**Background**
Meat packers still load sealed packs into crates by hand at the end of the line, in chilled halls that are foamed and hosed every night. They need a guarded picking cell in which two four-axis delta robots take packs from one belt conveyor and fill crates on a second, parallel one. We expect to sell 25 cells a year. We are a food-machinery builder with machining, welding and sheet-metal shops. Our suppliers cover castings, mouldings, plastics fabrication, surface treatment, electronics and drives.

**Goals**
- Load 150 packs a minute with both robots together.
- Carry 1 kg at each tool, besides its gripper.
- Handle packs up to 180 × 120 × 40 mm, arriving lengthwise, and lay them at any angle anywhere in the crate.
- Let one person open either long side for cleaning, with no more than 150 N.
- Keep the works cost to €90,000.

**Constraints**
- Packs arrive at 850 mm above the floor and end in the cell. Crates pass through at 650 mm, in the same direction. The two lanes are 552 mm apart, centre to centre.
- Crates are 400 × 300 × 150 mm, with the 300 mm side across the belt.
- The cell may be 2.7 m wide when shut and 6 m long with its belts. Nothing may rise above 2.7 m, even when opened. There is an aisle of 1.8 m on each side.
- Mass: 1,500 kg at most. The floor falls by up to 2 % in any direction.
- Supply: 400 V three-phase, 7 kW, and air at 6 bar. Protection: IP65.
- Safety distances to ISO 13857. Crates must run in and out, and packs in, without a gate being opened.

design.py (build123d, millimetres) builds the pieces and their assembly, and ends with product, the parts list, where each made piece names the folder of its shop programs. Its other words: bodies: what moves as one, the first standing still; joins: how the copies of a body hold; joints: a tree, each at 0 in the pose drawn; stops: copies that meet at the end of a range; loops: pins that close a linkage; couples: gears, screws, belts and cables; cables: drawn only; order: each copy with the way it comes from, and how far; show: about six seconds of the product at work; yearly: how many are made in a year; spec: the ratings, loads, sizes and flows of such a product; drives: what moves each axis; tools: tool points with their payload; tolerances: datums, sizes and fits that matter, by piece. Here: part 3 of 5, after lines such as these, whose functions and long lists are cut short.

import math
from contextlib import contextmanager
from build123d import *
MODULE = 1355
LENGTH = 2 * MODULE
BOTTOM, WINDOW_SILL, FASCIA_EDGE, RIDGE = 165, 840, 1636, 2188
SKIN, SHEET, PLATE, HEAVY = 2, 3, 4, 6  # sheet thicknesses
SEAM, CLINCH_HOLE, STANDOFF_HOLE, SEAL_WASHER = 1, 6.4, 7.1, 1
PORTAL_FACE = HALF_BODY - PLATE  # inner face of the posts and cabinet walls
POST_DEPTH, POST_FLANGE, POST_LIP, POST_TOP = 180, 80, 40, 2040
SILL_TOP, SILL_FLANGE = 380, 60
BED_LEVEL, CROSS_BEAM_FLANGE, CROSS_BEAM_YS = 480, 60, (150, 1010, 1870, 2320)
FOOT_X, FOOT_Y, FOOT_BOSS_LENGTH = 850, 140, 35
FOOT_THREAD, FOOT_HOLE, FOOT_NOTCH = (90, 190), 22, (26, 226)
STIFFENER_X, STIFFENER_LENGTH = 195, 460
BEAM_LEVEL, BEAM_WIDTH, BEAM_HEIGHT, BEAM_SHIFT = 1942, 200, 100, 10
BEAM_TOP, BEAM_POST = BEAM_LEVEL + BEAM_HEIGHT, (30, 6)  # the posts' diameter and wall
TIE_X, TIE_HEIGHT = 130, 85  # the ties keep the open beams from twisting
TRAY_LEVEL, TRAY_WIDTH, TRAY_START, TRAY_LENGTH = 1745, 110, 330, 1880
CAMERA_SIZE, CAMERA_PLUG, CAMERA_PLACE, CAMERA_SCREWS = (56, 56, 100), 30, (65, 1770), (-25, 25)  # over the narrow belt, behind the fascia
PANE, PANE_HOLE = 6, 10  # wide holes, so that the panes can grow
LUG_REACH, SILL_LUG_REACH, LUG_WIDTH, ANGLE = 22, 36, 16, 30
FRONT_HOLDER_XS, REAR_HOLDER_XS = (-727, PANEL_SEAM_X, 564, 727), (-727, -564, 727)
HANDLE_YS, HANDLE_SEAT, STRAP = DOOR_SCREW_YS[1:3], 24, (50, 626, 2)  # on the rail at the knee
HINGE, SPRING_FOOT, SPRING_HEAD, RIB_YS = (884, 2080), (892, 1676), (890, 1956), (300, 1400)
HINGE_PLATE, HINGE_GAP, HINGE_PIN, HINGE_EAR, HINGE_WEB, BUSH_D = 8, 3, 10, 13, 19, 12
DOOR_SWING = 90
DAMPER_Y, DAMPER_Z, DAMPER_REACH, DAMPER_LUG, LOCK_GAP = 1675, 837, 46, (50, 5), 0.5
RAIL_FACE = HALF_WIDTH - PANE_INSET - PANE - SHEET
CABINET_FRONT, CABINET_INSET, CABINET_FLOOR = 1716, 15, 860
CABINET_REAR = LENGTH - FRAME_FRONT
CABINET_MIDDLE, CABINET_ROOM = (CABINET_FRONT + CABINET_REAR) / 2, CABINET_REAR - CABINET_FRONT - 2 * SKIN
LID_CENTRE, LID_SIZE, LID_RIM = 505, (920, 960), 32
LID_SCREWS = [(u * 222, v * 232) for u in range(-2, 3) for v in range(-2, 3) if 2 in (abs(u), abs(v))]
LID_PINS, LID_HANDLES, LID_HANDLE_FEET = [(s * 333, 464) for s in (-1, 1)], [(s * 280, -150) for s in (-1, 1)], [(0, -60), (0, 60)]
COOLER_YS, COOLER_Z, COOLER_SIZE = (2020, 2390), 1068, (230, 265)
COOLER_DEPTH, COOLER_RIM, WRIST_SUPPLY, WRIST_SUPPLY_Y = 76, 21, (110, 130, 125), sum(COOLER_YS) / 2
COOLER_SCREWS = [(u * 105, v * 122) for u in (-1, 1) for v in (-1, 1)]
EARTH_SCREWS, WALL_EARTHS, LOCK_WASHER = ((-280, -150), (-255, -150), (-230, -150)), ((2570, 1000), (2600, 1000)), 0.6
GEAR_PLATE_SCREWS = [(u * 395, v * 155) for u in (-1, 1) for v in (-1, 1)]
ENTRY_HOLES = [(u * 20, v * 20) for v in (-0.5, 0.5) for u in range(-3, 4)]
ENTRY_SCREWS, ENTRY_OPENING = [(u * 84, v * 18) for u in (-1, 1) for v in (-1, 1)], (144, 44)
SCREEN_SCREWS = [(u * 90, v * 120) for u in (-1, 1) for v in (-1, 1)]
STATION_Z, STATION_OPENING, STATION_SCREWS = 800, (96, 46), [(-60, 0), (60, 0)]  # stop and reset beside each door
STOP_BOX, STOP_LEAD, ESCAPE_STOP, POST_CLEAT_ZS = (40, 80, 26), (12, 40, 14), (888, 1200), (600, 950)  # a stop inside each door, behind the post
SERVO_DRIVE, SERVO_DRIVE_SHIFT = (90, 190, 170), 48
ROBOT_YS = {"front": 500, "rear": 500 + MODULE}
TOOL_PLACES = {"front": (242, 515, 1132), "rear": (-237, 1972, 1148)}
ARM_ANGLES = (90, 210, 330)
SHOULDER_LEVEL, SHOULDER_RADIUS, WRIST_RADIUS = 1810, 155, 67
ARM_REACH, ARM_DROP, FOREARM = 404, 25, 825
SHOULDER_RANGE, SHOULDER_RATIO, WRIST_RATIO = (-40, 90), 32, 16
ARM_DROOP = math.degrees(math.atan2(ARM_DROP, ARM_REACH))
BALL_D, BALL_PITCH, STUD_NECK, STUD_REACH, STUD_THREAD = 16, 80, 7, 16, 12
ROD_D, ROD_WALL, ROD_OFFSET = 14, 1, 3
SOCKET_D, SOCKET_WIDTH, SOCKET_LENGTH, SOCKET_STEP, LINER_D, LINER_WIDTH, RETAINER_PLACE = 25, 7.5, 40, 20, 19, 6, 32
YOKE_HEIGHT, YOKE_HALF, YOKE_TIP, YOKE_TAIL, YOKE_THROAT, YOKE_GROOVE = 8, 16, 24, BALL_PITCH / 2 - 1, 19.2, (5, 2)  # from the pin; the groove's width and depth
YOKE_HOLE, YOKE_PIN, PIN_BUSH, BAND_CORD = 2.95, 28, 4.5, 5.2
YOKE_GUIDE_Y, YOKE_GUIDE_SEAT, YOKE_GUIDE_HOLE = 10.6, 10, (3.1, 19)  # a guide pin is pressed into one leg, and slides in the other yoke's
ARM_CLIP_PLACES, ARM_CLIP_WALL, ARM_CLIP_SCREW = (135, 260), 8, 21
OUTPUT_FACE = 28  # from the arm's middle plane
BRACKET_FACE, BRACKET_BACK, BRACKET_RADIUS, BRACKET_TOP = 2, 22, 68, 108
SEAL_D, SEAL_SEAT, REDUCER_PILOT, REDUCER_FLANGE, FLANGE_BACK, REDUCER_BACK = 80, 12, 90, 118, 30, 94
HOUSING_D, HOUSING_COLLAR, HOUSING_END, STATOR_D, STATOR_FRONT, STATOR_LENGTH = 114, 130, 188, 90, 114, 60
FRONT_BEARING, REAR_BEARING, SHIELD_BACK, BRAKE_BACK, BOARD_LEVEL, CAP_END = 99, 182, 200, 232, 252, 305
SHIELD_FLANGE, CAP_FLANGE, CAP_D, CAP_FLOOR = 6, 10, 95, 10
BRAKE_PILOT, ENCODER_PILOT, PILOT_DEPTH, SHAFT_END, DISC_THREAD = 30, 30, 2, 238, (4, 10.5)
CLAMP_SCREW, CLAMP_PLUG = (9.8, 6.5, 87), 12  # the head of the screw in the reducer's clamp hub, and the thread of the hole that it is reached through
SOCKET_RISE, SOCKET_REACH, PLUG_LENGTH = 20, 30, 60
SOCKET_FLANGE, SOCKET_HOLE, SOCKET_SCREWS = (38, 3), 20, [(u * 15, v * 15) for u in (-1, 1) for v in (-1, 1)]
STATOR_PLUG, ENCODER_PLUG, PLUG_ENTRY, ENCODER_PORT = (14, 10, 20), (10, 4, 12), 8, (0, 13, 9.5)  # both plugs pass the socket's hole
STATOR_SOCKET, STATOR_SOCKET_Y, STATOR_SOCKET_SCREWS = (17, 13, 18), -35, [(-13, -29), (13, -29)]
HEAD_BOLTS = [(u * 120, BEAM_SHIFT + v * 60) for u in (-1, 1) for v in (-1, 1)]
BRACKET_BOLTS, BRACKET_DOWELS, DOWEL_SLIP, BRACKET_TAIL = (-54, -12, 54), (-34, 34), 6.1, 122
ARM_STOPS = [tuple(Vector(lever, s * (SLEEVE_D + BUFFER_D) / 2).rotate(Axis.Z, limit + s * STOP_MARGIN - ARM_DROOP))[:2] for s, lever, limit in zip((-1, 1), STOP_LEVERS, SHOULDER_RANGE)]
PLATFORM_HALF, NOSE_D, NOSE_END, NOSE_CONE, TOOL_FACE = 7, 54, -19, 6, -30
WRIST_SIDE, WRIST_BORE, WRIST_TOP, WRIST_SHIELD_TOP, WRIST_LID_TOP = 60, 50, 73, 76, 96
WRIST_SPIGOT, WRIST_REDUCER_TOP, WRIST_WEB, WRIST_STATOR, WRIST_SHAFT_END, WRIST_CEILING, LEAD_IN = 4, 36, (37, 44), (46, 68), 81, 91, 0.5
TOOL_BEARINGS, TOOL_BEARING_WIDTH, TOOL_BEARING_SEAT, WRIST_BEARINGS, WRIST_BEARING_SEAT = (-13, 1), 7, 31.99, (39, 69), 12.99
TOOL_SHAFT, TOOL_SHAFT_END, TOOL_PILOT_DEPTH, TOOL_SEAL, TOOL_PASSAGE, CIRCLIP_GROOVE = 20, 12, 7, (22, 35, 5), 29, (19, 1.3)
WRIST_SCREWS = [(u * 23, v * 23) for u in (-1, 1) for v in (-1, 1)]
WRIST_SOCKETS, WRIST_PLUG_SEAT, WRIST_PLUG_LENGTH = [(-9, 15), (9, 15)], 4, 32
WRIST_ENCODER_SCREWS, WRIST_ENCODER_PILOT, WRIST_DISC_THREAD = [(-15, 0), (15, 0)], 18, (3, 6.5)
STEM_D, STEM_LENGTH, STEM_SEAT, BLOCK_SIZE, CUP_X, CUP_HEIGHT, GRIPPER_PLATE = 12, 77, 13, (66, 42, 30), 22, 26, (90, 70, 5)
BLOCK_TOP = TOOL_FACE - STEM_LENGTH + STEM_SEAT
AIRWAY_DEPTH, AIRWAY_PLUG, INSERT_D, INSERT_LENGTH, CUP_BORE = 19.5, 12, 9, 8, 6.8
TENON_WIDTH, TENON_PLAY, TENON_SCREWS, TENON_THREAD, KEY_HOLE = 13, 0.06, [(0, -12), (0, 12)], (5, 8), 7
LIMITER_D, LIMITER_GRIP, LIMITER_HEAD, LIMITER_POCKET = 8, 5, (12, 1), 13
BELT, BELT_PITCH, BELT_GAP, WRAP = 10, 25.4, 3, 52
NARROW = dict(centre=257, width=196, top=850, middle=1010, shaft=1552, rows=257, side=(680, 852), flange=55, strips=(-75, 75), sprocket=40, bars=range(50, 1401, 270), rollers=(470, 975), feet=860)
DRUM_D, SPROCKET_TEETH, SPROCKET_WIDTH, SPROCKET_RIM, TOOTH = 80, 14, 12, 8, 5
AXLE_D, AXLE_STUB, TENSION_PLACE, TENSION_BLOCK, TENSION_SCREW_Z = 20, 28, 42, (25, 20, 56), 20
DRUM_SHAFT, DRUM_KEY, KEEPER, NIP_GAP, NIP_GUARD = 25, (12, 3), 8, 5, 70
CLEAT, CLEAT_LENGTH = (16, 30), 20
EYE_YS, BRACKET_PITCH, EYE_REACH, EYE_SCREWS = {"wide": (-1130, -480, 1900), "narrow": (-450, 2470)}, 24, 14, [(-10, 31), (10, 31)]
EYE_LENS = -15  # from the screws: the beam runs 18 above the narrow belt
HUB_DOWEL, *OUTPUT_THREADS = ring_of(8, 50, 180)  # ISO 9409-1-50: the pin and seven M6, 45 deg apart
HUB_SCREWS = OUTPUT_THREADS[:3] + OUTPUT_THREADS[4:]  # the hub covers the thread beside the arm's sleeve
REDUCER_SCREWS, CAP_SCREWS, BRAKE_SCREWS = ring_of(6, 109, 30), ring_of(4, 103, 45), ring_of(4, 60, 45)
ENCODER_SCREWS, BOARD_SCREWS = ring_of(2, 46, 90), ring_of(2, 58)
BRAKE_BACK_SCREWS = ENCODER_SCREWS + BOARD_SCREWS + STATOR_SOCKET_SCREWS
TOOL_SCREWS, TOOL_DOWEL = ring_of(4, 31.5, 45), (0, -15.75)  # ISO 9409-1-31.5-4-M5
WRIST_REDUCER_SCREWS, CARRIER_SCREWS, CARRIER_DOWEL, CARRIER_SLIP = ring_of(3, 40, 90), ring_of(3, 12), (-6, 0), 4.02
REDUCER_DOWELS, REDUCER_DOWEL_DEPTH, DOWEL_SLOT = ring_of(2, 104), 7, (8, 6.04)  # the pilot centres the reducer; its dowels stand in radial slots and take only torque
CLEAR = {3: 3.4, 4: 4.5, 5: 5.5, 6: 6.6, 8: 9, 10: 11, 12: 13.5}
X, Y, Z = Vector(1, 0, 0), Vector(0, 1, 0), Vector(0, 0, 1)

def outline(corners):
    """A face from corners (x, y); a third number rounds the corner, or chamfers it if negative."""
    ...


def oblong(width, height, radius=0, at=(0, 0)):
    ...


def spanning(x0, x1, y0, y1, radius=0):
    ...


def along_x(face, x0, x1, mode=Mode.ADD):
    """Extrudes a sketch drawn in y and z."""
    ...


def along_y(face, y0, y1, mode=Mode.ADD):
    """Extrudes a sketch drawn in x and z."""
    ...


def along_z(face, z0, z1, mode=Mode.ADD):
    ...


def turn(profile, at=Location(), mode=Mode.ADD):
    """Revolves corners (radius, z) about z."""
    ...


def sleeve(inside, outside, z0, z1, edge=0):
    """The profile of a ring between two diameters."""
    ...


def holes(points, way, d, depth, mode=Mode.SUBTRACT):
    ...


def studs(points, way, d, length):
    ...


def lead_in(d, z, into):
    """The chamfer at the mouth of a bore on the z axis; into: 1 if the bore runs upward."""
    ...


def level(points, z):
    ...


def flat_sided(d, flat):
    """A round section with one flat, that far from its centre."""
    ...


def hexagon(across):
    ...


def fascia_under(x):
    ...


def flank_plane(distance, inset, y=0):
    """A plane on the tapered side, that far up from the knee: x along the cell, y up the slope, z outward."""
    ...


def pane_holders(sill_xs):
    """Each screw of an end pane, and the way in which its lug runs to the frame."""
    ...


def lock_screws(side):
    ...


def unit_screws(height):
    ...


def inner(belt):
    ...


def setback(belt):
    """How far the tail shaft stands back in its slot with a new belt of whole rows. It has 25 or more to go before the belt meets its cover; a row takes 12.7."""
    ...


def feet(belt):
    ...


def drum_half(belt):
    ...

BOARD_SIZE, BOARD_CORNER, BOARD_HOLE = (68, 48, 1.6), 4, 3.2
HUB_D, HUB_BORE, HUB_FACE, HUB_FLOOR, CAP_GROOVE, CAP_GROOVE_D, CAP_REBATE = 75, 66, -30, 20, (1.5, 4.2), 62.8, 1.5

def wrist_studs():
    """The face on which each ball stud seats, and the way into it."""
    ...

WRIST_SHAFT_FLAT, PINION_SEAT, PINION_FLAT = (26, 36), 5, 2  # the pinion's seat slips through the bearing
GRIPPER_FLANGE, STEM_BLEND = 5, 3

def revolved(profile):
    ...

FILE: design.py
def make_gland(thread, cable):
    with BuildPart() as gland:
        across = 1.2 * thread
        turn([(cable / 2, -5), (thread / 2, -5), (thread / 2, 0), (0.48 * across, 0), (0.48 * across, thread, 0.2 * thread), (cable / 2, thread)])
        along_z(hexagon(across), 0, 0.3 * thread)
        holes([(0, 0, 0)], Z, cable, thread)
    return gland.part


def make_motor_socket():
    """Its flange sets the outlet upright. Its earth contact is bonded to its shell, and has a core of its own to the stator."""
    with BuildPart() as socket:
        (side, thick), r = SOCKET_FLANGE, SOCKET_HOLE / 2 - 0.03
        turn([(0, -6), (r, -6, -0.5), (r, 0), (14, 0), (14, SOCKET_RISE + 14, 4), (0, SOCKET_RISE + 14)])
        along_z(oblong(side, side, 4), 0, thick)
        studs([(0, 0, SOCKET_RISE)], -Y, 23, SOCKET_REACH + 10)
        holes([(0, 0, -6)], Z, 14, 16)
        holes(level(SOCKET_SCREWS, 0), Z, CLEAR[3], thick)
    return socket.part


def keyed_section(wide, thick):
    return outline([(-wide / 2, -thick / 2, -1.5), (wide / 2, -thick / 2), (wide / 2, thick / 2), (-wide / 2, thick / 2)])


def make_inner_plug(wide, thick, long):
    """Its latch is drawn as the barb alone."""
    with BuildPart() as plug:
        along_z(keyed_section(wide, thick), 0, long)
        along_x(outline([(thick / 2, 1.5), (thick / 2 + 0.5, 4), (thick / 2, 4)]), -2, 2)
    return plug.part


def plug_pocket(floor, wide, thick, _):
    extrude(floor * keyed_section(wide + 0.1, thick + 0.1), PLUG_ENTRY, mode=Mode.SUBTRACT)
    extrude(floor * Pos(0, thick / 2, 1) * oblong(4.4, 1.2), 3, mode=Mode.SUBTRACT)


def stator_port():
    return Pos(0, STATOR_SOCKET_Y, STATOR_SOCKET[2] - PLUG_ENTRY)


def encoder_port():
    return Plane(ENCODER_PORT, X, Y).location


def make_stator_socket():
    """The contacts of the stator's leads click into it once they are through the end shield."""
    with BuildPart() as socket:
        (wide, thick, high), (x, y) = STATOR_SOCKET, STATOR_SOCKET_SCREWS[1]
        along_z(oblong(wide, thick, 1, (0, STATOR_SOCKET_Y)), 0, high)
        along_z(Sketch([spanning(s * (wide / 2 - 2), s * (x + 3.5), STATOR_SOCKET_Y, y + 3.5, 1.5) for s in (-1, 1)]), 0, 3)
        holes(level(STATOR_SOCKET_SCREWS, 0), Z, CLEAR[3], 3)
        plug_pocket(stator_port(), *STATOR_PLUG)
    return socket.part

def make_wrist_socket():
    with BuildPart() as socket:
        turn(sleeve(0, 12, WRIST_CEILING - WRIST_LID_TOP, WRIST_PLUG_SEAT + 8, 0.3))
        along_z(hexagon(14), 0, 3)
    return socket.part


def make_plug(thread, depth, length, cable):
    """The coupling nut and the body; the keyed insert is left out."""
    r = 0.62 * thread
    return revolved([(0, depth), (thread / 2, depth), (thread / 2, 0), (r, 0, -0.5), (r, depth + 4, -0.5), (r - 1.2, depth + 4), (r - 1.2, length - 8), (cable / 2 + 1, length), (0, length)])


def make_spacer(d, length, stud):
    with BuildPart() as spacer:
        along_z(hexagon(d + 2.5), 0, length)
        studs([(0, 0, 0)], -Z, d, stud)
        holes([(0, 0, length)], -Z, d, 2 * d + 1)
    return spacer.part


def make_buffer(d, length, thread, stud):
    return revolved([(0, -stud), (thread / 2, -stud), (thread / 2, 0), (d / 2, 0), (d / 2, length, 1.5), (0, length)])


def make_levelling_foot():
    with BuildPart() as foot:
        turn([(0, 0), (42.5, 0, 1), (42.5, 9, 4), (14, 22, 6), (10, 30), (10, FOOT_THREAD[1], -1.5), (0, FOOT_THREAD[1])])
        for s in (-1, 1):  # spanner flats
            along_z(spanning(-10, 10, s * 8.5, s * 11), 34, 48, Mode.SUBTRACT)
    return foot.part


def make_lock_nut(d, across, height):
    with BuildPart() as nut:
        along_z(hexagon(across), 0, height)
        holes([(0, 0, 0)], Z, d, height)
    return nut.part


def make_reducer_case():
    with BuildPart() as case:
        pilot, flange = REDUCER_PILOT / 2 - 0.01, REDUCER_FLANGE / 2
        turn([(31.55, 14), (pilot, 14, -0.5), (pilot, BRACKET_BACK), (flange, BRACKET_BACK), (flange, FLANGE_BACK, -0.5), (44, FLANGE_BACK), (44, REDUCER_BACK, -1), (21, REDUCER_BACK), (21, 74), (15.05, 74), (15.05, 70.05),
              (17.05, 70.05), (17.05, 62.95), (15.05, 62.95), (15.05, 60), (31.55, 60), (31.55, 50.05), (36.05, 50.05), (36.05, 21.95), (31.55, 21.95)])
        holes(level(REDUCER_SCREWS, BRACKET_BACK), Z, CLEAR[5], FLANGE_BACK - BRACKET_BACK)
        holes(level(REDUCER_DOWELS, BRACKET_BACK), Z, 6, FLANGE_BACK - BRACKET_BACK)
        holes([CLAMP_SCREW], Y, 10, 44)
    return case.part


def make_reducer_output():
    with BuildPart() as output:
        turn([(0, 6), (15.75, 6), (15.75, 0), (31.5, 0, -0.5), (31.5, 22), (36, 22), (36, 50), (31.5, 50), (31.5, 59.5), (0, 59.5)])
        holes(level(OUTPUT_THREADS, 0), Z, 6, 14)
        holes(level([HUB_DOWEL], 0), Z, 6, 8)
    return output.part


def make_reducer_input():
    """The pinion's slit clamp hub holds 40 N m on the motor's round shaft."""
    with BuildPart() as pinion:
        x, _, z = CLAMP_SCREW
        turn([(0, 60), (15, 60), (15, 63), (17, 63), (17, 70), (15, 70), (15, 73), (9, 73), (9, 80), (19, 80), (19, REDUCER_BACK), (7.01, REDUCER_BACK, -0.5), (7.01, 70), (0, 70)])
        along_z(spanning(0, 20, -0.75, 0.75), 74, REDUCER_BACK, Mode.SUBTRACT)
        holes([CLAMP_SCREW], Y, 9, 20)
        holes([(x, 0, z)], Y, CLEAR[5], 20)
        holes([(x, 0, z)], -Y, 5, 20)
    return pinion.part


def make_stator(outside, bore, length, heads):
    r, R = bore / 2, outside / 2
    return revolved([(r + 2, 0), (R, 0, -0.5), (R, length - heads), (R - 3, length - heads), (R - 3, length, 1), (r + 2, length, 1), (r + 2, length - heads), (r, length - heads), (r, heads), (r + 2, heads)])


def make_rotor(outside, bore, length):
    return revolved(sleeve(bore + 0.04, outside, 0, length, 0.5))


def make_brake_body():
    with BuildPart() as brake:
        length = BRAKE_BACK - SHIELD_BACK
        pilot, seat = BRAKE_PILOT / 2 - 0.01, ENCODER_PILOT / 2
        turn([(12, -PILOT_DEPTH), (pilot, -PILOT_DEPTH, -0.3), (pilot, 0), (35, 0), (35, length, -1), (seat, length, -0.3), (seat, length - PILOT_DEPTH), (8, length - PILOT_DEPTH),
              (8, 15), (12, 15), (12, 9.2), (25.2, 9.2), (25.2, 2.8), (12, 2.8)])
        holes(level(BRAKE_SCREWS, 0), Z, CLEAR[4], length)
        holes(level(BRAKE_BACK_SCREWS, length), -Z, 3, 8)
    return brake.part


def make_brake_disc():
    with BuildPart() as disc:
        turn([(0, 1), (11, 1), (11, 3), (25, 3), (25, 9), (11, 9), (11, 13), (0, 13)])
        along_z(flat_sided(14.03, 6.02), 0, 14, Mode.SUBTRACT)
    return disc.part


def make_encoder_head(d, height, screws, disc, pilot, plug=None):
    with BuildPart() as head:
        turn([(disc / 2 + 0.3, -1.8), (pilot / 2 - 0.01, -1.8, -0.3), (pilot / 2 - 0.01, 0), (d / 2, 0), (d / 2, height, -0.5), (disc / 2 + 0.3, height)])
        studs(level(screws, 0), Z, 9.5, 3)
        holes(level(screws, 0), Z, CLEAR[3], 3)
        if plug:
            plug_pocket(encoder_port(), *plug)
    return head.part


def make_encoder_disc(d, shaft, screw_d):
    """It is centred on the shaft's end, and screwed against it."""
    return revolved([(shaft / 2 + 0.01, -2.5, -0.3), (d / 2, -2.5), (d / 2, 3), (CLEAR[screw_d] / 2, 3), (CLEAR[screw_d] / 2, 0), (shaft / 2 + 0.01, 0)])


def make_wrist_reducer_case():
    with BuildPart() as case:
        face, nose = PLATFORM_HALF + WRIST_SPIGOT, TOOL_BEARINGS[1] + TOOL_BEARING_WIDTH  # its pilot holds the upper bearing down
        turn([(14, nose), (15.98, nose, -0.3), (15.98, face), (24, face), (24, WRIST_REDUCER_TOP, -0.5), (6.5, WRIST_REDUCER_TOP, -1), (6.5, 23), (16.05, 23), (16.05, 13.95), (14, 13.95)])
        holes(level(WRIST_REDUCER_SCREWS, face), Z, CLEAR[3], WRIST_REDUCER_TOP)
        holes(level(WRIST_REDUCER_SCREWS, WRIST_REDUCER_TOP), -Z, 6, 3)
    return case.part


def make_wrist_reducer_output():
    with BuildPart() as output:
        pilot = TOOL_SHAFT / 2 + 0.015
        turn([(0, TOOL_SHAFT_END), (pilot, TOOL_SHAFT_END), (pilot, 10, -0.3), (13, 10), (13, 14), (16, 14), (16, 22.95), (0, 22.95)])
        holes(level(CARRIER_SCREWS, TOOL_SHAFT_END), Z, 4, 8)
        holes(level([CARRIER_DOWEL], TOOL_SHAFT_END), Z, 4, 6)
    return output.part


def make_wrist_reducer_input():
    """The sun pinion comes loose with its gearbox, and runs on the motor's shaft; its teeth are left out."""
    with BuildPart() as pinion:
        top = WRIST_SHAFT_FLAT[1] - 1
        turn([(0, 23.5), (6, 23.5, -1), (6, top), (0, top)])
        along_z(flat_sided(PINION_SEAT - 0.01, PINION_FLAT), WRIST_SHAFT_FLAT[0], top, Mode.SUBTRACT)
        lead_in(PINION_SEAT - 0.01, top, -1)
    return pinion.part


def make_suction_cup():
    h = CUP_HEIGHT
    return revolved([(2.5, 13), (4, 13), (4, 0), (8, 0), (8, -6), (17, -11, 1), (11, -16, 1), (20, -h), (18.5, -h), (9, -16), (14, -11), (2.5, -7)])


def make_hose_elbow():
    with BuildPart() as elbow:
        turn([(0, -8), (4, -8), (4, 0), (6, 0), (6, 30), (8, 32), (8, 48, 4), (0, 48)])
        along_z(hexagon(14), 0, 9)
        studs([(0, 0, 39)], -X, 15, 22)
        holes([(-22, 0, 39)], X, 10, 22)
        holes([(0, 0, -8)], Z, 5, 47)
    return elbow.part


def make_belt(belt):
    """Hinged modules, with two tracks on the inside for the sprockets' teeth; it is drawn new and cold, without its sag."""
    with BuildPart() as loop:
        end, half, outer = belt["shaft"] - setback(belt) / 2, belt["width"] / 2, WRAP + BELT
        along_x(oblong(2 * (end + outer), 2 * outer, outer), -half, half)
        along_x(oblong(2 * (end + WRAP), 2 * WRAP, WRAP), -half, half, Mode.SUBTRACT)
        for x in (-belt["sprocket"], belt["sprocket"]):
            along_x(oblong(2 * (end + WRAP + TOOTH), 2 * (WRAP + TOOTH), WRAP + TOOTH), x - SPROCKET_WIDTH / 2 - 1, x + SPROCKET_WIDTH / 2 + 1, Mode.SUBTRACT)
        count, seam = int(end / BELT_PITCH), outline([(-4, outer + 0.2), (0, outer - 0.6), (4, outer + 0.2)])
        seams = [Pos(k * BELT_PITCH, 0) * seam for k in range(-count, count + 1)] + [Pos(s * end, 0) * Rot(0, 0, -s * 360 * k / SPROCKET_TEETH) * seam for s in (-1, 1) for k in range(1, 5)]
        along_x(Sketch(seams), -half, half, Mode.SUBTRACT)
    return loop.part


def make_drum_motor_shell(belt):
    with BuildPart() as shell:
        half = drum_half(belt) + 3
        turn([(12.55, -half), (DRUM_D / 2 - 0.01, -half, -1), (DRUM_D / 2 - 0.01, half, -1), (12.55, half), (12.55, half - 19.95), (34, half - 19.95), (34, 19.95 - half), (12.55, 19.95 - half)])
        along_z(oblong(2 * DRUM_KEY[1], DRUM_KEY[0], 0, (DRUM_D / 2, 0)), 5 - half, half - 5)
    return shell.part


def make_drum_motor_stator(belt):
    with BuildPart() as stator:
        body, end, r = drum_half(belt) - 17, inner(belt) + AXLE_STUB, DRUM_SHAFT / 2
        turn([(0, -end), (r, -end), (r, -body), (33, -body), (33, body), (r, body), (r, end), (0, end)])
        for s in (-1, 1):
            for x in (-1, 1):
                along_z(spanning(x * AXLE_D / 2, x * 14, -13, 13), s * (inner(belt) - 0.5), s * end, Mode.SUBTRACT)
        holes([(0, 0, -end)], Z, 9.5, end - body)  # the sealed way of its cable
    return stator.part


def make_photocell():
    with BuildPart() as eye:
        along_z(spanning(-16, 16, EYE_LENS - 9, 10, 3), 0, 17)
        studs([(0, EYE_LENS, 17)], Z, 14, 2)
        holes([(x, 0, 0) for x, _ in EYE_SCREWS], Z, CLEAR[4], 17)
    return eye.part


def make_reflector():
    with BuildPart() as reflector:
        along_z(oblong(84, 50, 4, (0, 2)), 0, 9)
        holes([(x, 0, 0) for x, _ in EYE_SCREWS], Z, CLEAR[4], 9)
    return reflector.part


def make_camera():
    with BuildPart() as camera:
        wide, deep, high = CAMERA_SIZE
        along_z(oblong(wide, deep, 8, (wide / 2, 0)), -high / 2, high / 2)
        studs([(wide / 2, 0, -high / 2)], -Z, 48, 15)
        studs([(wide / 2, 0, high / 2)], Z, 15, CAMERA_PLUG)
        holes([(0, 0, z) for z in CAMERA_SCREWS], X, 5, 8)
    return camera.part


SPRING_TUBE, SPRING_GUIDE, SPRING_EYE, SPRING_NECK, FORK = 243, 225, 27, 32, 20


def spring_lengths():
    """The gas spring between its eyes, with the door shut and open."""
    arm, foot = Vector(*SPRING_HEAD) - Vector(*HINGE), Vector(*SPRING_FOOT) - Vector(*HINGE)
    return (arm - foot).length, (arm.rotate(Axis.Z, DOOR_SWING) - foot).length


def make_gas_spring_tube():
    with BuildPart() as tube:
        along_y(outline([(-10, -12, 6), (10, -12, 6), (10, 40, -3), (-10, 40, -3)]), -FORK / 2, FORK / 2)  # fork DIN 71752 G10x20
        along_y(spanning(-10, 10, -12, 20), -5.1, 5.1, Mode.SUBTRACT)
        turn([(0, 40), (20, 40, 2), (20, SPRING_TUBE, 2), (7.05, SPRING_TUBE), (7.05, SPRING_GUIDE), (18.05, SPRING_GUIDE), (18.05, 44), (0, 44)])
        holes([(0, -FORK / 2, 0)], Y, HINGE_PIN, FORK)
    return tube.part


def make_gas_spring_rod():
    with BuildPart() as rod:
        piston = spring_lengths()[1] - SPRING_GUIDE
        along_y(outline([(-9, -9, 8), (9, -9, 8), (9, SPRING_EYE), (-9, SPRING_EYE)]), -6, 6)
        turn([(0, SPRING_EYE), (5, SPRING_EYE), (5, SPRING_NECK), (7, SPRING_NECK), (7, piston), (18, piston), (18, piston + 10), (0, piston + 10)])
        holes([(0, -6, 0)], Y, HINGE_PIN + 0.1, 12)
    return rod.part


def make_locking_tube():
    """At full stroke it springs aside under the gas spring's tube, and carries the door until it is pushed back in line; its spring is left out."""
    end = spring_lengths()[1] - SPRING_TUBE - 2
    return revolved([(5, SPRING_EYE), (22.5, SPRING_EYE, 1), (22.5, end), (21, end), (21, SPRING_NECK), (5, SPRING_NECK)])


def make_door_damper():
    """Drawn with its plunger pushed home, the door on its stop collar."""
    return revolved(sleeve(0, 20, -85, 0, 1))


def make_hinge_bush():
    bore, outside = HINGE_PIN / 2 + 0.03, BUSH_D / 2 + 0.02
    return revolved([(bore, -1), (9, -1), (9, 0), (outside, 0), (outside, HINGE_PLATE, -0.3), (bore, HINGE_PLATE)])


def make_door_handle():
    with BuildPart() as handle:
        first, last = HANDLE_YS
        studs([(y, 0, 0) for y in HANDLE_YS], Z, 24, 42)
        studs([(first, 0, 32)], X, 16, last - first)
        holes([(y, 0, 0) for y in HANDLE_YS], Z, CLEAR[6], HANDLE_SEAT)
        holes([(y, 0, HANDLE_SEAT) for y in HANDLE_YS], Z, 11, 20)
    return handle.part


def make_pull_strap():
    """From the open door its grip hangs down to 1740."""
    with BuildPart() as strap:
        wide, long, thick = STRAP
        along_z(spanning(-wide / 2, wide / 2, -long, 14, 10), -thick, 0)
        along_z(oblong(wide - 24, 110, 12, (0, 70 - long)), -thick, 0, Mode.SUBTRACT)
        holes([(0, 0, 0)], -Z, CLEAR[6], thick)
    return strap.part


def make_lid_handle():
    with BuildPart() as handle:
        studs(level(LID_HANDLE_FEET, 0), Z, 14, 36)
        studs([(*LID_HANDLE_FEET[0], 30)], Y, 10, 2 * LID_HANDLE_FEET[1][1])
    return handle.part


def make_guard_lock():
    with BuildPart() as lock:
        along_z(spanning(-62, -LOCK_GAP, -46, 46, 5), 0, 18)
        along_z(spanning(-62, -LOCK_GAP, -30, 30, 5), 0, 55)
        holes([(-30, s * 38, 0) for s in (-1, 1)], Z, CLEAR[5], 18)
    return lock.part


def make_lock_plate():
    with BuildPart() as plate:
        along_z(spanning(0, 40, -34, 34, 4), 0, 30)
        holes([(24, s * 25, 0) for s in (-1, 1)], Z, CLEAR[5], 30)
    return plate.part


def make_panel_socket():
    return revolved([(0, -12), (10, -12), (10, 0), (14, 0), (14, 8), (12, 8), (12, 26, 3), (0, 26)])


def make_cooler():
    """A finned tub that keeps the cabinet sealed. Its fan blows the cell's air over 0.3 m2 of fins: 0.13 K/W, or 21 K for the 160 W of two drives."""
    with BuildPart() as cooler:
        (wide, high), floor, face = COOLER_SIZE, 10 - COOLER_DEPTH, 16
        along_z(oblong(wide, high, 6), 0, face + 2)
        along_z(oblong(wide - 2 * COOLER_RIM, high - 2 * COOLER_RIM, 6), -COOLER_DEPTH, 0)
        along_z(oblong(wide - 48, high - 48), floor, face, Mode.SUBTRACT)
        along_z(Sketch([oblong(3, high - 48, 0, (k * 10, 0)) for k in range(-8, 9)]), floor, floor + 42)
        turn([(0, face - 38), (60, face - 38), (60, face), (57, face), (57, face - 10), (0, face - 10)])  # the fan
        along_z(Sketch([oblong(wide - 56, 7, 0, (0, k * 12)) for k in range(-8, 9)]), face, face + 2, Mode.SUBTRACT)
        holes(level(COOLER_SCREWS, 0), Z, 5, 8)
        holes([(s * SERVO_DRIVE_SHIFT, y, -COOLER_DEPTH) for s in (-1, 1) for _, y in unit_screws(SERVO_DRIVE[1])], Z, 5, 8)
    return cooler.part


def make_unit(wide, high, deep):
    """A piece of switchgear on its mounting lugs, with a row of terminals at each end."""
    with BuildPart() as unit:
        along_z(oblong(wide, high + 28, 3), 0, 3)
        along_z(oblong(wide, high), 0, deep - 15)
        along_z(oblong(wide, high - 36), 0, deep)
        holes(level(unit_screws(high), 0), Z, CLEAR[5], 3)
    return unit.part


def make_cable_entry():
    """Each way has a membrane that grips its cable or stays shut; the ways are drawn open."""
    with BuildPart() as entry:
        along_z(oblong(190, 58, 8), 0, 8)
        holes(level(ENTRY_SCREWS, 0), Z, CLEAR[5], 8)
        holes(level(ENTRY_HOLES, 0), Z, 14, 8)
    return entry.part


def make_panel_button(knob, height):
    return revolved([(0, -30), (10, -30), (10, -14), (11, -14), (11, 0), (30, 0), (30, 3), (13, 3), (13, height - 14), (knob / 2, height - 14), (knob / 2, height, 8), (0, height)])


def mushroom(at):
    turn([(0, 0), (11, 0), (11, 9), (18, 9), (18, 21, 8), (0, 21)], at)


def make_stop_box():
    with BuildPart() as box:
        wide, high, deep = STOP_BOX
        along_z(oblong(wide, high + 28, 6), 0, 3)
        along_z(oblong(wide, high, 4), 0, deep)
        mushroom(Pos(0, 0, deep))
        holes(level(unit_screws(high), 0), Z, CLEAR[5], 3)
    return box.part


def make_door_station():
    with BuildPart() as station:
        wide, high = STATION_OPENING
        along_z(oblong(wide + 44, high + 20, 8), 0, 3)
        along_z(oblong(wide - 2, high - 2, 6), -35, 0)
        mushroom(Pos(-wide / 4, 0, 3))
        studs([(wide / 4, 0, 3)], Z, 24, 6)  # reset
        holes(level(STATION_SCREWS, 0), Z, CLEAR[5], 3)
    return station.part


def make_panel_nut():
    return revolved(sleeve(22, 30, 0, 7, 0.5))


def make_touch_screen():
    with BuildPart() as screen:
        along_z(oblong(230, 300, 12), 0, 36)
        along_z(oblong(190, 250, 2), 35, 36, Mode.SUBTRACT)
        holes(level(SCREEN_SCREWS, 0), Z, 5, 10)
    return screen.part


# ---- Where each copy stands, what it moves with, and when it is put in ----
placed, units, bodies, order = {}, {}, {"frame": []}, [[]]
joins, joints, loops, couples, drives, stops, tools, cables = [], [], [], [], [], [], [], []


def listed(v):
    return [round(c, 4) for c in Vector(v)]


def stand(origin, z=Z, x=None):
    return Plane(origin=origin, x_dir=x, z_dir=z).location


def point(at, x=0, y=0, z=0):
    return (at * Pos(x, y, z)).position


def way(at, direction=Z):
    return point(at, *direction) - at.position


def add(piece, at, body="frame"):
    placed.setdefault(piece, []).append(at)
    name = f"{piece}-{len(placed[piece])}"
    bodies.setdefault(body, []).append(name)
    return name


def bring(names, *moves, **more):
    """A step of the assembly; the moves lead from the copies' place outward."""
    step = {"put": list(names), **more}
    if len(moves) == 1:
        step.update({"from": listed(moves[0].normalized()), "travel": round(moves[0].length, 1)})
    elif moves:
        step["path"] = [listed(m) for m in moves]
    order[-1].append(step)


def fit(piece, at, *moves, body="frame", **fixed):
    """Places a copy and brings it in; weld=, press= and so on name what it is joined to."""
    name = add(piece, at, body)
    bring([name], *moves)
    joins.extend([name, other, how] for how, others in fixed.items() for other in ([others] if isinstance(others, str) else others))
    return name


def fasten(piece, at, points, out=Z, body="frame", travel=None, then=()):
    """Screws at points of a frame, with their heads toward out."""
    names = [add(piece, at * stand(p, out), body) for p in points]
    bring(names, way(at, out) * (travel or int(piece.rpartition("x")[2]) + 3), *then)
    return names


@contextmanager
def bench(name, *moves):
    """What is built aside, and then brought in as one."""
    order.append([])
    yield
    steps = order.pop()
    order[-1].append({"group": name, "steps": steps})
    bring(["@" + name], *moves)


def bearing(size, at, move, turning, still, shaft, seat=None):
    """Inner ring on the first body, outer ring on the second."""
    rings = [add(f"Bearing {size} inner ring", at, turning), add(f"Bearing {size} outer ring", at, still)]
    bring(rings, move)
    joins.extend([ring, mate, "press"] for ring, mate in zip(rings, (shaft, seat)) if mate)
    return rings


def hinge(name, on, at, axis, **more):
    joints.append({"name": name, "type": "hinge", "on": on, "moves": name, "at": listed(at), "axis": listed(axis), **more})


def fasten_sealed(piece, at, points, out=Z, **more):
    """Screws on bonded seals, where the hole would let water past a gasket."""
    fasten("Bonded seal M5", at, points, out, **(more if "then" in more else {"travel": 15}))
    fasten(piece, at, [Vector(p) + out * SEAL_WASHER for p in points], out, **more)


def lock_behind(d, at, points, out=Z, travel=10, **more):
    """Where a sheet is too thin for a whole thread, a nut on its back lengthens the thread and locks the screw."""
    fasten(f"Thin nut M{d}", at, points, -out, travel=travel, **more)


def fit_earth(at, body="frame"):
    fit("Earth lug", at, way(at) * 20, body=body)
    fit("Lock washer M5", at * Pos(0, 0, 1), way(at) * 20, body=body)
    fit("Earth screw", at * Pos(0, 0, 1 + LOCK_WASHER), way(at) * 20, body=body)
    return at


def sided(side, y):
    """The frame of what is drawn for the right side."""
    return Pos(0, y, 0) * Rot(0, 0, 0 if side > 0 else 180)


def end_frame(end):
    return Pos(0, MODULE, 0) * Rot(0, 0, 0 if end < 0 else 180) * Pos(0, -MODULE, 0)


def lid_frame(side):
    return sided(side, CABINET_MIDDLE) * flank_plane(LID_CENTRE, CABINET_INSET).location


SIDES = {1: "Right", -1: "Left"}
CELL = Location()
CAMERA = Pos(STIFFENER_X + ANGLE + PLATE, *CAMERA_PLACE)


def weld_portal():
    sills = {1: fit("Sill", sided(1, MODULE) * Pos(PORTAL_FACE, 0, 0))}
    beams = [fit("Cross beam", Pos(0, y, SILL_TOP), Z * 150, weld=sills[1]) for y in CROSS_BEAM_YS]
    sills[-1] = fit("Sill", sided(-1, MODULE) * Pos(PORTAL_FACE, 0, 0), -X * 100, weld=beams)
    for y, beam in zip(feet(NARROW), beams[::2]):
        fit("Conveyor stand", Pos(NARROW["centre"], y, BED_LEVEL), Z * 100, weld=beam)
    posts, walls, hoods = {}, {}, {}
    for side, hand in SIDES.items():
        posts[side] = fit("Post" if side > 0 else "Left post", CELL, X * side * 100, weld=sills[side])
        weld_pads(escape_stop_frame(side), unit_screws(STOP_BOX[1]), posts[side])
        for z in POST_CLEAT_ZS:
            fit("Cable cleat", stand((point(escape_stop_frame(side), *STOP_LEAD).X + 5, POST_DEPTH + CLEAT[0] / 2, z), Z, Y), Y * 30, weld=posts[side])
        walls[side] = fit(f"{hand} cabinet wall", CELL, X * side * 100, weld=sills[side])
        for p in level(GEAR_PLATE_SCREWS, 0):
            fit("Plate spacer", gear_plate_frame(side) * Pos(p), X * side * 30, weld=walls[side])
        if side < 0:
            weld_pads(wrist_supply_frame(), unit_screws(WRIST_SUPPLY[1]), walls[side])
            for at in wall_earth_frames():
                weld_pads(at, [(0, 0)], walls[side])
        hoods[side] = fit("Hood side", sided(side, MODULE), Z * 500, weld=[posts[side], walls[side]])
        for y, upright in ((FOOT_Y, posts[side]), (LENGTH - FOOT_Y, walls[side])):
            with bench(f"foot plate {side} {y}", X * side * 200):
                plate = fit("Foot plate", Pos(side * FOOT_X, y, BOTTOM))
                fit("Foot boss", Pos(side * FOOT_X, y, BOTTOM), -Z * 50, weld=plate)
            joins.extend([plate, other, "weld"] for other in (sills[side], upright))
    robot_beams = []
    for y in ROBOT_YS.values():
        with bench(f"robot beam {y}", -Z * 400):
            robot_beams.append(beam := fit("Robot beam", Pos(0, y, BEAM_LEVEL)))
            for u, v in HEAD_BOLTS:
                fit("Beam post", Pos(u, y + v, BEAM_TOP - HEAVY), -Z * 110, weld=beam)
        joins.extend([beam, hood, "weld"] for hood in hoods.values())
    fit("Rafter", Pos(0, MODULE, 0), -Z * 500, weld=hoods.values())
    for side in SIDES:
        fit("Beam tie", Pos(side * TIE_X, ROBOT_YS["front"] + BEAM_SHIFT, BEAM_LEVEL), -Z * 200, weld=robot_beams)
    for end, uprights, sill_xs in ((-1, posts, FRONT_HOLDER_XS), (1, walls, REAR_HOLDER_XS)):
        frame, out = end_frame(end), Y * end
        bulkhead = fit("Bulkhead", Pos(0, SKIN if end < 0 else CABINET_REAR, 0), out * 100, weld=[*uprights.values(), *sills.values()])
        with bench(f"fascia {end}", out * 100):
            fascia = fit("Fascia", frame)
            for s in (-1, 1):
                stiffener = fit("Fascia stiffener", frame * Pos(s * STIFFENER_X, SKIN, fascia_under(STIFFENER_X) + 12) * Rot(0, 0, 45 - 45 * s), -out * 50, weld=fascia)
            if end < 0:
                fit("Camera bracket", CAMERA, -out * 50, weld=[fascia, stiffener])
        joins.extend([fascia, hood, "weld"] for hood in hoods.values())
        for p, root in pane_holders(sill_xs):
            carrier = bulkhead if root.Z < -0.5 else fascia if root.Z > 0.5 else uprights[round(root.X)]
            seat = p + Y * (PANE if end < 0 else LENGTH - PANE)
            piece, at = ("Sill lug", stand(seat, out, root)) if carrier == bulkhead else ("Pane lug", stand(seat + root * LUG_REACH, -root, -out))
            fit(piece, at, -root * 50, weld=carrier)
    for side, hand in SIDES.items():
        out, cabinet = X * side, sided(side, CABINET_MIDDLE)
        fit("Cable tray", sided(side, TRAY_START + TRAY_LENGTH / 2) * Pos(PORTAL_FACE - PLATE, 0, TRAY_LEVEL), -out * 100, -Z * 600, -Y * 2400, weld=hoods[side])
        for y in RIB_YS:  # all four are lined up on a bar for welding
            for s in (-1, 1):
                fit("Hinge plate", sided(side, y + s * (HINGE_PLATE + HINGE_GAP)), out * 60, weld=hoods[side])
        with bench(f"{hand.lower()} cabinet front", out * 100):
            front = fit(f"{hand} cabinet front", Pos(0, CABINET_FRONT, 0), weld=walls[side])
            for x, z in lock_screws(side):
                fit("Clinch nut", stand((side * x, CABINET_FRONT + SKIN, z), Y), Y * 10, press=front)  # nuts, studs and standoffs clinch the sheet as they are pressed in
        ends = [front, fit(f"{hand} cabinet back", Pos(0, CABINET_REAR - SKIN, 0), out * 100, weld=walls[side])]
        floor = fit("Cabinet floor", Pos(0, CABINET_MIDDLE, CABINET_FLOOR) * (CELL if side > 0 else Rot(0, 180, 0) * Pos(0, 0, PLATE)), out * 400, weld=[walls[side], *ends])
        top = fit("Cabinet top", cabinet, out * 400, weld=[walls[side], *ends])
        with bench(f"{hand.lower()} cabinet skin", out * 200):
            skin = fit("Cabinet skin", cabinet, weld=[top, floor, *ends])
            for p in level(LID_SCREWS, -SKIN):
                fit("Clinch standoff", lid_frame(side) * Pos(p), way(lid_frame(side)) * -10, press=skin)
            for p in level(LID_PINS, -SKIN):  # the lid hangs on these while its screws are out
                fit("Short clinch stud", lid_frame(side) * Pos(p), way(lid_frame(side)) * -25, press=skin)
            for p in level(STATION_SCREWS, -SKIN):
                fit("Clinch nut", station_frame(side) * stand(p, -Z), -out * 10, press=skin)
        fit("Damper lug", sided(side, DAMPER_Y) * Pos(RAIL_FACE - DAMPER_REACH, 0, CABINET_FLOOR) * Rot(0, 180, 0), -Y * 20, out * 200, weld=front)
    for side in SIDES:
        for y in (FOOT_Y, LENGTH - FOOT_Y):
            with bench(f"foot {side} {y}", -Z * 40):
                fit("Levelling foot", Pos(side * FOOT_X, y, 0))
                fit("Foot lock nut", Pos(side * FOOT_X, y, BOTTOM - FOOT_BOSS_LENGTH - 10), Z * 50)


def arm_geometry(robot, angle, place=None):
    """Shoulder, elbow and wrist of one arm, its level directions, and how far it points down."""
    out, across = X.rotate(Axis.Z, angle), Y.rotate(Axis.Z, angle)
    shoulder, wrist = Vector(0, ROBOT_YS[robot], SHOULDER_LEVEL) + out * SHOULDER_RADIUS, Vector(place or TOOL_PLACES[robot]) + out * WRIST_RADIUS
    span, arm = wrist - shoulder, math.hypot(ARM_REACH, ARM_DROP)
    down = math.atan2(-span.Z, span.dot(out)) - math.acos((span.length**2 + arm**2 - FOREARM**2) / (2 * arm * math.hypot(span.Z, span.dot(out))))
    return shoulder, shoulder + (out * math.cos(down) - Z * math.sin(down)) * arm, wrist, out, across, math.degrees(down)


def drive_frame(robot, angle):
    shoulder, _, _, out, across, _ = arm_geometry(robot, angle)
    return stand(shoulder + across * OUTPUT_FACE, across, out)


def arm_frame(robot, angle):
    """x along the upper arm's tube, z along the shoulder axis."""
    shoulder, _, _, out, across, down = arm_geometry(robot, angle)
    return stand(shoulder, across, out) * Rot(0, 0, down - ARM_DROOP)


def rod_frame(robot, angle, s):
    """At an elbow ball: z down the rod, x away from the other rod."""
    _, elbow, wrist, _, across, _ = arm_geometry(robot, angle)
    along = (wrist - elbow).normalized()
    return stand(elbow + across * s * BALL_PITCH / 2, along, (across - along * across.dot(along)) * s)


def rod_normal(robot, angle):
    """Outward from the plane of a pair of rods."""
    return way(rod_frame(robot, angle, 1), Y)

def build_drive(robot, k, angle):
    at, arm, rotor = drive_frame(robot, angle), f"{robot} shoulder {k}", f"{robot} motor {k}"
    w, down = way(at), arm_geometry(robot, angle)[5]
    housing = fit("Drive housing", at)
    stator = fit("Shoulder stator", at * Pos(0, 0, STATOR_FRONT), w * 90, press=housing)  # shrunk in, with the housing at 130 C
    front = bearing("6003", at * Pos(0, 0, FRONT_BEARING), w * 100, rotor, "frame", None, housing)  # pressed in by its outer ring, through the empty stator
    with bench(rotor, w * 130):  # a sleeve from the open reducer end backs the inner ring, and guides the shaft against the magnets' pull
        shaft = fit("Rotor shaft", at, body=rotor)
        magnets = fit("Shoulder rotor", at * Pos(0, 0, STATOR_FRONT + 6), -w * 110, body=rotor, glue=shaft)
        bearing("6003", at * Pos(0, 0, REAR_BEARING), w * 70, rotor, "frame", shaft)
    joins.append([front[0], shaft, "press"])
    fit("O-ring 90x2", at * Pos(0, 0, HOUSING_END - 1.35), w * 70)
    fit("End shield", at, w * 70)
    bring([add("Brake body", at * Pos(0, 0, SHIELD_BACK)), add("Brake disc", at * Pos(0, 0, SHIELD_BACK), rotor)], w * 50)
    fasten("Cap screw M4x40", at, level(BRAKE_SCREWS, BRAKE_BACK))
    encoder = [add("Shoulder encoder head", at * Pos(0, 0, BRAKE_BACK)), add("Shoulder encoder disc", at * Pos(0, 0, SHAFT_END), rotor)]
    bring(encoder, w * 20)
    fasten("Cap screw M4x12", at, [(0, 0, SHAFT_END + 3)], body=rotor)
    fasten("Cap screw M3x8", at, level(ENCODER_SCREWS, BRAKE_BACK + 3))
    receptacle = fit("Stator socket", back := at * Pos(0, 0, BRAKE_BACK), w * 25)
    fasten("Cap screw M3x8", back, level(STATOR_SOCKET_SCREWS, 3))
    fasten("Board spacer", at, level(BOARD_SCREWS, BRAKE_BACK), travel=25)
    fit("Brake board", at * Pos(0, 0, BOARD_LEVEL), w * 20)
    fasten("Cap screw M3x8", at, level(BOARD_SCREWS, BOARD_LEVEL + BOARD_SIZE[2]))
    fit("O-ring 90x2", at * Pos(0, 0, HOUSING_END + SHIELD_FLANGE + 1.35), w * 80)
    fit("Stator plug", back * stator_port(), w * 25, snap=receptacle)  # the socket's leads are plugged in while the cap is held beside the drive
    fit("Encoder plug", back * encoder_port(), way(at, Y) * 20, snap=encoder[0])
    with bench(f"{arm} cap", w * 110):
        fit("Drive cap", at)
        fit("O-ring 20x2", at * Pos(0, 0, CAP_END - 1.35), w * 10)
        fit("Motor socket", at * Pos(0, 0, CAP_END), w * 20)
        fasten("Cap screw M3x8", at, level(SOCKET_SCREWS, CAP_END + SOCKET_FLANGE[1]))
    fasten("Cap screw M4x25", at, level(CAP_SCREWS, HOUSING_END + SHIELD_FLANGE + CAP_FLANGE), travel=130)
    reducer = [add("Reducer case", at), add("Reducer output", arm_frame(robot, angle) * Pos(0, 0, OUTPUT_FACE), arm), add("Reducer input", at, rotor)]
    bring(reducer, -w * 90)
    fasten("Cap screw M5x16", at, [CLAMP_SCREW], Y, rotor, travel=80)  # class 12.9
    joins.append([reducer[2], shaft, "clamp"])
    fasten("Set screw M12x10", at, [(CLAMP_SCREW[0], HOUSING_D / 2 - 1, CLAMP_SCREW[2])], Y)  # shuts the hole, with thread seal
    for p in level(REDUCER_DOWELS, BRACKET_BACK - REDUCER_DOWEL_DEPTH + 0.5):
        fit("Dowel 6x14", at * Pos(p), -w * 20, press=reducer[0])
    fit("O-ring 118x2", at * Pos(0, 0, BRACKET_BACK + 0.8), -w * 30)
    with bench(f"{arm} bracket", -w * 40):
        bracket = fit("Drive bracket", at)
        fit("Shoulder lip seal", at * Pos(0, 0, SEAL_SEAT - 10), -w * 20, press=bracket)
        for x in BRACKET_DOWELS:
            fit("Dowel 6x20", at * stand((x, 10 - BRACKET_TOP, (BRACKET_FACE + BRACKET_BACK) / 2), -Y), Z * 20, press=bracket)
        for n, p in enumerate(level(ARM_STOPS, BRACKET_FACE), 1):
            with bench(f"{arm} stop {n}", -w * 25):
                post = fit("Stop post", stop := at * stand(p, -Z))
                fit("Arm buffer", stop, w * 65, press=post)
        fasten("Cap screw M8x16", at, level(ARM_STOPS, BRACKET_BACK))
    fasten_sealed("Cap screw M5x35", at, level(REDUCER_SCREWS, BRACKET_FACE + 7), -Z, travel=45)
    # The ball joints swing 47 degrees sideways: enough for the whole work space, but not for one shoulder's whole range while the others stand
    hinge(arm, "frame", at.position, w, range=[round(limit - down, 1) for limit in SHOULDER_RANGE])
    hinge(rotor, "frame", point(at, z=STATOR_FRONT), w)
    couples.append({"follows": rotor, "drive": arm, "ratio": SHOULDER_RATIO, "between": [reducer[2], reducer[1]], "unit": True})
    drives.append({"joint": arm, "by": [stator, magnets], "rated": 96, "peak": 290, "speed": 560, "brake": True})


def build_upper_arm(robot, k, angle):
    at, arm = arm_frame(robot, angle), f"{robot} shoulder {k}"
    w, along = way(at), way(at, X)
    with bench(f"{robot} upper arm {k}", -w * 55, -Z * 300):
        hub = fit("Arm hub", at, body=arm)
        root = fit("Arm sleeve", at * stand((0, 0, 0), X), along * 30, body=arm, weld=hub)
        with bench(f"{robot} arm tube {k}", along * 110):  # bonded with epoxy, in a jig that sets the balls parallel to the axis
            tube = fit("Arm tube", at * stand((0, 0, 0), X), body=arm, glue=root)
            fit("Elbow plate", at * stand((ARM_REACH, 0, 0), X, Z), along * 30, body=arm, weld=tube)
        for s in (-1, 1):
            fit("Ball stud", at * stand((ARM_REACH, ARM_DROP, s * BALL_PITCH / 2), -Z * s), w * s * 20, body=arm)
        fit("Dowel 6x14", at * Pos(*HUB_DOWEL, HUB_FLOOR), w * 25, body=arm, press=hub)
    fasten("Cap screw M6x20", at, level(HUB_SCREWS, HUB_FLOOR), -Z, arm, travel=70)  # class 12.9, dry under the cap
    with bench(f"{robot} hub cap {k}", -w * 15):
        fit("Hub cap", at * Pos(0, 0, HUB_FACE), body=arm, press=hub)
        fit("O-ring 62x2", at * Pos(0, 0, HUB_FACE + sum(CAP_GROOVE) / 2), w * 10, body=arm)
    return tube


def build_wrist_motor(robot):
    at, body, rotor = Pos(TOOL_PLACES[robot]), f"{robot} platform", f"{robot} motor 4"
    housing = fit("Wrist housing", at, body=body)
    front = bearing("686", at * Pos(0, 0, WRIST_BEARINGS[0]), Z * 40, rotor, body, None, housing)  # pressed into the empty housing by its outer ring
    stator = fit("Wrist stator", at * Pos(0, 0, WRIST_STATOR[0]), Z * 45, body=body, glue=housing)
    with bench(rotor, Z * 70):  # a sleeve from the open reducer end backs the inner ring, and guides the shaft against the magnets' pull
        spindle = fit("Wrist shaft", at, body=rotor)
        magnets = fit("Wrist rotor", at * Pos(0, 0, WRIST_STATOR[0] + 2), Z * 45, body=rotor, glue=spindle)
        bearing("686", at * Pos(0, 0, WRIST_BEARINGS[1]), Z * 20, rotor, body, spindle)
    joins.append([front[0], spindle, "press"])
    fit("O-ring 50x1.5", at * Pos(0, 0, WRIST_TOP - 1), Z * 20, body=body)
    fit("Wrist shield", at, Z * 20, body=body)
    pinion = fit("Wrist reducer input", at, -Z * 35, body=rotor, press=spindle)  # in plain view, with the shaft's other end on the anvil
    deck = at * Pos(0, 0, WRIST_SHIELD_TOP + WRIST_SPIGOT)
    bring([add("Wrist encoder head", deck, body), add("Wrist encoder disc", at * Pos(0, 0, WRIST_SHAFT_END), rotor)], Z * 15)
    fasten("Cap screw M3x8", at, [(0, 0, WRIST_SHAFT_END + 3)], body=rotor)
    fasten("Cap screw M3x8", deck, level(WRIST_ENCODER_SCREWS, 3), body=body)
    fit("O-ring 50x1.5", at * Pos(0, 0, WRIST_SHIELD_TOP + 1), Z * 20, body=body)
    with bench(f"{robot} wrist lid", Z * 25):
        fit("Wrist lid", at, body=body)
        fasten("Wrist socket", at, level(WRIST_SOCKETS, WRIST_LID_TOP), body=body, travel=10)
    fasten("Cap screw M4x30", at, level(WRIST_SCREWS, WRIST_LID_TOP - 4), body=body, travel=40)
    return [stator, magnets], pinion


def build_platform(robot):
    at, body, flange, rotor = Pos(TOOL_PLACES[robot]), f"{robot} platform", f"{robot} axis 4", f"{robot} motor 4"
    platform = fit("Platform", at, body=body)
    for face, inward in wrist_studs():
        fit("Ball stud", at * stand(face - inward * STUD_REACH, inward), -inward * 15, body=body)
    lower = [add(f"Bearing 6804 {ring} ring", at * Pos(0, 0, TOOL_BEARINGS[0]), b) for ring, b in (("inner", flange), ("outer", body))]
    bring(lower, -Z * 20)
    fit("Wrist lip seal", at * Pos(0, 0, NOSE_END), -Z * 15, body=body, press=platform)
    shaft = fit("Tool flange", at, -Z * 50, body=flange)
    joins.extend([[lower[0], shaft, "press"], [lower[1], platform, "press"]])
    bearing("6804", at * Pos(0, 0, TOOL_BEARINGS[1]), Z * 30, flange, body, shaft, platform)
    fit("Circlip 20", at * Pos(0, 0, TOOL_BEARINGS[1] + TOOL_BEARING_WIDTH), Z * 25, body=flange, snap=shaft)
    fit("Dowel 4x10", at * Pos(*CARRIER_DOWEL, TOOL_SHAFT_END - 5), Z * 15, body=flange, press=shaft)
    reducer = [add("Wrist reducer case", at, body), add("Wrist reducer output", at, flange)]
    bring(reducer, Z * 20)
    fasten("Cap screw M3x30", at, level(WRIST_REDUCER_SCREWS, WRIST_REDUCER_TOP - 3), body=body)
    fasten("Cap screw M4x40", at, level(CARRIER_SCREWS, TOOL_FACE + TOOL_PILOT_DEPTH), -Z, flange)
    fit("O-ring 50x1.5", at * Pos(0, 0, PLATFORM_HALF + 1), Z * 40, body=body)
    with bench(f"{robot} wrist motor", Z * 45):  # the finished motor's pinion slides into mesh, and lifts out again
        motor, pinion = build_wrist_motor(robot)
    fasten("Cap screw M4x20", at, level(WRIST_SCREWS, -PLATFORM_HALF), -Z, body)
    with bench(f"{robot} gripper stem", -Z * 15):
        stem = fit("Gripper stem", at * Pos(0, 0, TOOL_FACE), body=flange)
        fit("Dowel 5x12", at * Pos(*TOOL_DOWEL, TOOL_FACE - GRIPPER_FLANGE), Z * 20, body=flange, press=stem)
    fasten("Cap screw M5x12", at, level(TOOL_SCREWS, TOOL_FACE - GRIPPER_FLANGE), -Z, flange)
    block, sole = at * Pos(0, 0, BLOCK_TOP), -BLOCK_SIZE[2] - GRIPPER_PLATE[2]
    with bench(f"{robot} gripper", -Z * 70):
        manifold = fit("Gripper block", block, body=flange)
        for p, out in (((-CUP_X, 0, 0), Z), *(((x, 0, -BLOCK_SIZE[2]), -Z) for x in (-CUP_X, CUP_X))):
            fit("Insert M8", block * stand(p, out), out * 12, body=flange, press=manifold)
        fasten("Set screw M5x10", block, [(BLOCK_SIZE[0] / 2, 0, -AIRWAY_DEPTH)], X, flange)  # plugs the airway; it and the fittings go in with thread seal
        for p in level(TENON_SCREWS, -STEM_SEAT - LIMITER_GRIP):  # the screws are drawn tight on these, steel on steel
            fit("Compression limiter", block * Pos(p), -Z * 20, body=flange, press=manifold)
        fit("Hose elbow", block * Pos(-CUP_X, 0, 0), Z * 15, body=flange)
    fasten("Cap screw M5x12", block, level(TENON_SCREWS, -STEM_SEAT - LIMITER_GRIP - LIMITER_HEAD[1]), -Z, flange, travel=30)
    fit("Gripper plate", block * Pos(0, 0, -BLOCK_SIZE[2]), -Z * 10, body=flange)
    bring([add("Suction cup", block * Pos(x, 0, sole), flange) for x in (-CUP_X, CUP_X)], -Z * 20)
    hinge(flange, body, at.position, Z, range=[-180, 180])
    hinge(rotor, body, point(at, z=WRIST_STATOR[0]), Z)
    couples.append({"follows": rotor, "drive": flange, "ratio": WRIST_RATIO, "between": [pinion, reducer[1]], "unit": True})
    drives.append({"joint": flange, "by": motor, "rated": 4.6, "peak": 13, "speed": 1100, "brake": False})
    tools.append({"on": shaft, "at": listed(point(at, z=TOOL_FACE)), "payload_kg": 1})


def build_rod(robot, k, angle, s):
    top, rod = rod_frame(robot, angle, s), f"{robot} rod {k}{'ab'[s > 0]}"
    ends = [top, top * stand((0, 0, FOREARM), -Z, X)]
    with bench(rod, way(top, X) * 20, rod_normal(robot, angle) * 400):
        tube = fit("Forearm tube", top * Pos(ROD_OFFSET, 0, 0), body=rod)
        sockets = [fit("Socket", end, -way(end) * 15, body=rod, weld=tube) for end in ends]
        for end, socket in zip(ends, sockets):
            fit("Socket liner", end * stand((0, 0, 0), X), -way(end, X) * 15, body=rod, press=socket)
            fit("Pin bush", end * stand((0, 0, RETAINER_PLACE), Y), way(end, Y) * 15, body=rod, press=socket)
    across = listed(way(top, X))
    joints.append({"name": rod, "type": "ball", "on": f"{robot} shoulder {k}", "moves": rod, "at": listed(top.position), "axis": across})
    if k == 1 and s < 0:
        joints.append({"name": f"{robot} platform", "type": "ball", "on": rod, "moves": f"{robot} platform", "at": listed(ends[1].position), "axis": across})
        with bench(f"{robot} platform", -way(top, X) * 20):
            build_platform(robot)
    else:
        loops.append({"between": [rod, f"{robot} platform"], "type": "ball", "at": listed(ends[1].position), "axis": across})
    return tube


def build_retainers(robot, k, angle):
    _, elbow, wrist, _, across, _ = arm_geometry(robot, angle)
    along, normal = (wrist - elbow).normalized(), rod_normal(robot, angle)
    for end, ball, inward, rods in (("elbow", elbow, along, "ab"), ("wrist", wrist, -along, "ba")):
        body, centre = f"{robot} {end} retainer {k}", ball + inward * RETAINER_PLACE
        pins = {rod: centre + across * s * BALL_PITCH / 2 for rod, s in zip("ab", (-1, 1))}
        yokes = []
        for pin, s in zip(pins.values(), (-1, 1)):
            with bench(f"{body} yoke {s}", across * s * 68, normal * 200):
                yokes.append(fit("Retainer yoke", at := stand(pin, across.cross(normal), across * s), body=body))
                fit("Dowel 3x28", at * stand((YOKE_GUIDE_SEAT - YOKE_TAIL, YOKE_GUIDE_Y, 0), -X), -across * s * 15, body=body, press=yokes[-1])
            fit("Dowel 3x28", stand(pin - normal * YOKE_PIN / 2, normal, across), normal * 40, body=body, press=yokes[-1])
        band = add("Retainer band", stand(centre, across.cross(normal), across), body)
        bring([band], in_place="threaded")  # slipped over the pair of rods, and stretched into the grooves, where it keeps the pins in
        joins.extend([band, yoke, "snap"] for yoke in yokes)
        hinge(body, f"{robot} rod {k}{rods[0]}", pins[rods[0]], normal)
        loops.append({"between": [body, f"{robot} rod {k}{rods[1]}"], "at": listed(pins[rods[1]]), "axis": listed(normal)})


# Clips: the arm, the rod, the distances from the elbow, and the way they point
HOSE_CLIPS = {"front": (2, 1, (225, 690), 90), "rear": (2, 1, (225, 650), 90)}
CABLE_CLIPS = {"front": (3, 1, (150, 700), 0), "rear": (2, -1, (150, 680), 0)}


def clip_frames(robot, clips):
    k, s, places, turned = clips[robot]
    return [rod_frame(robot, ARM_ANGLES[k - 1], s) * Pos(ROD_OFFSET, 0, z) * Rot(0, 0, turned) for z in places]


def arm_clip_frames(robot, k):
    return [arm_frame(robot, ARM_ANGLES[k - 1]) * stand((x, 0, 0), X, -Z) for x in ARM_CLIP_PLACES]
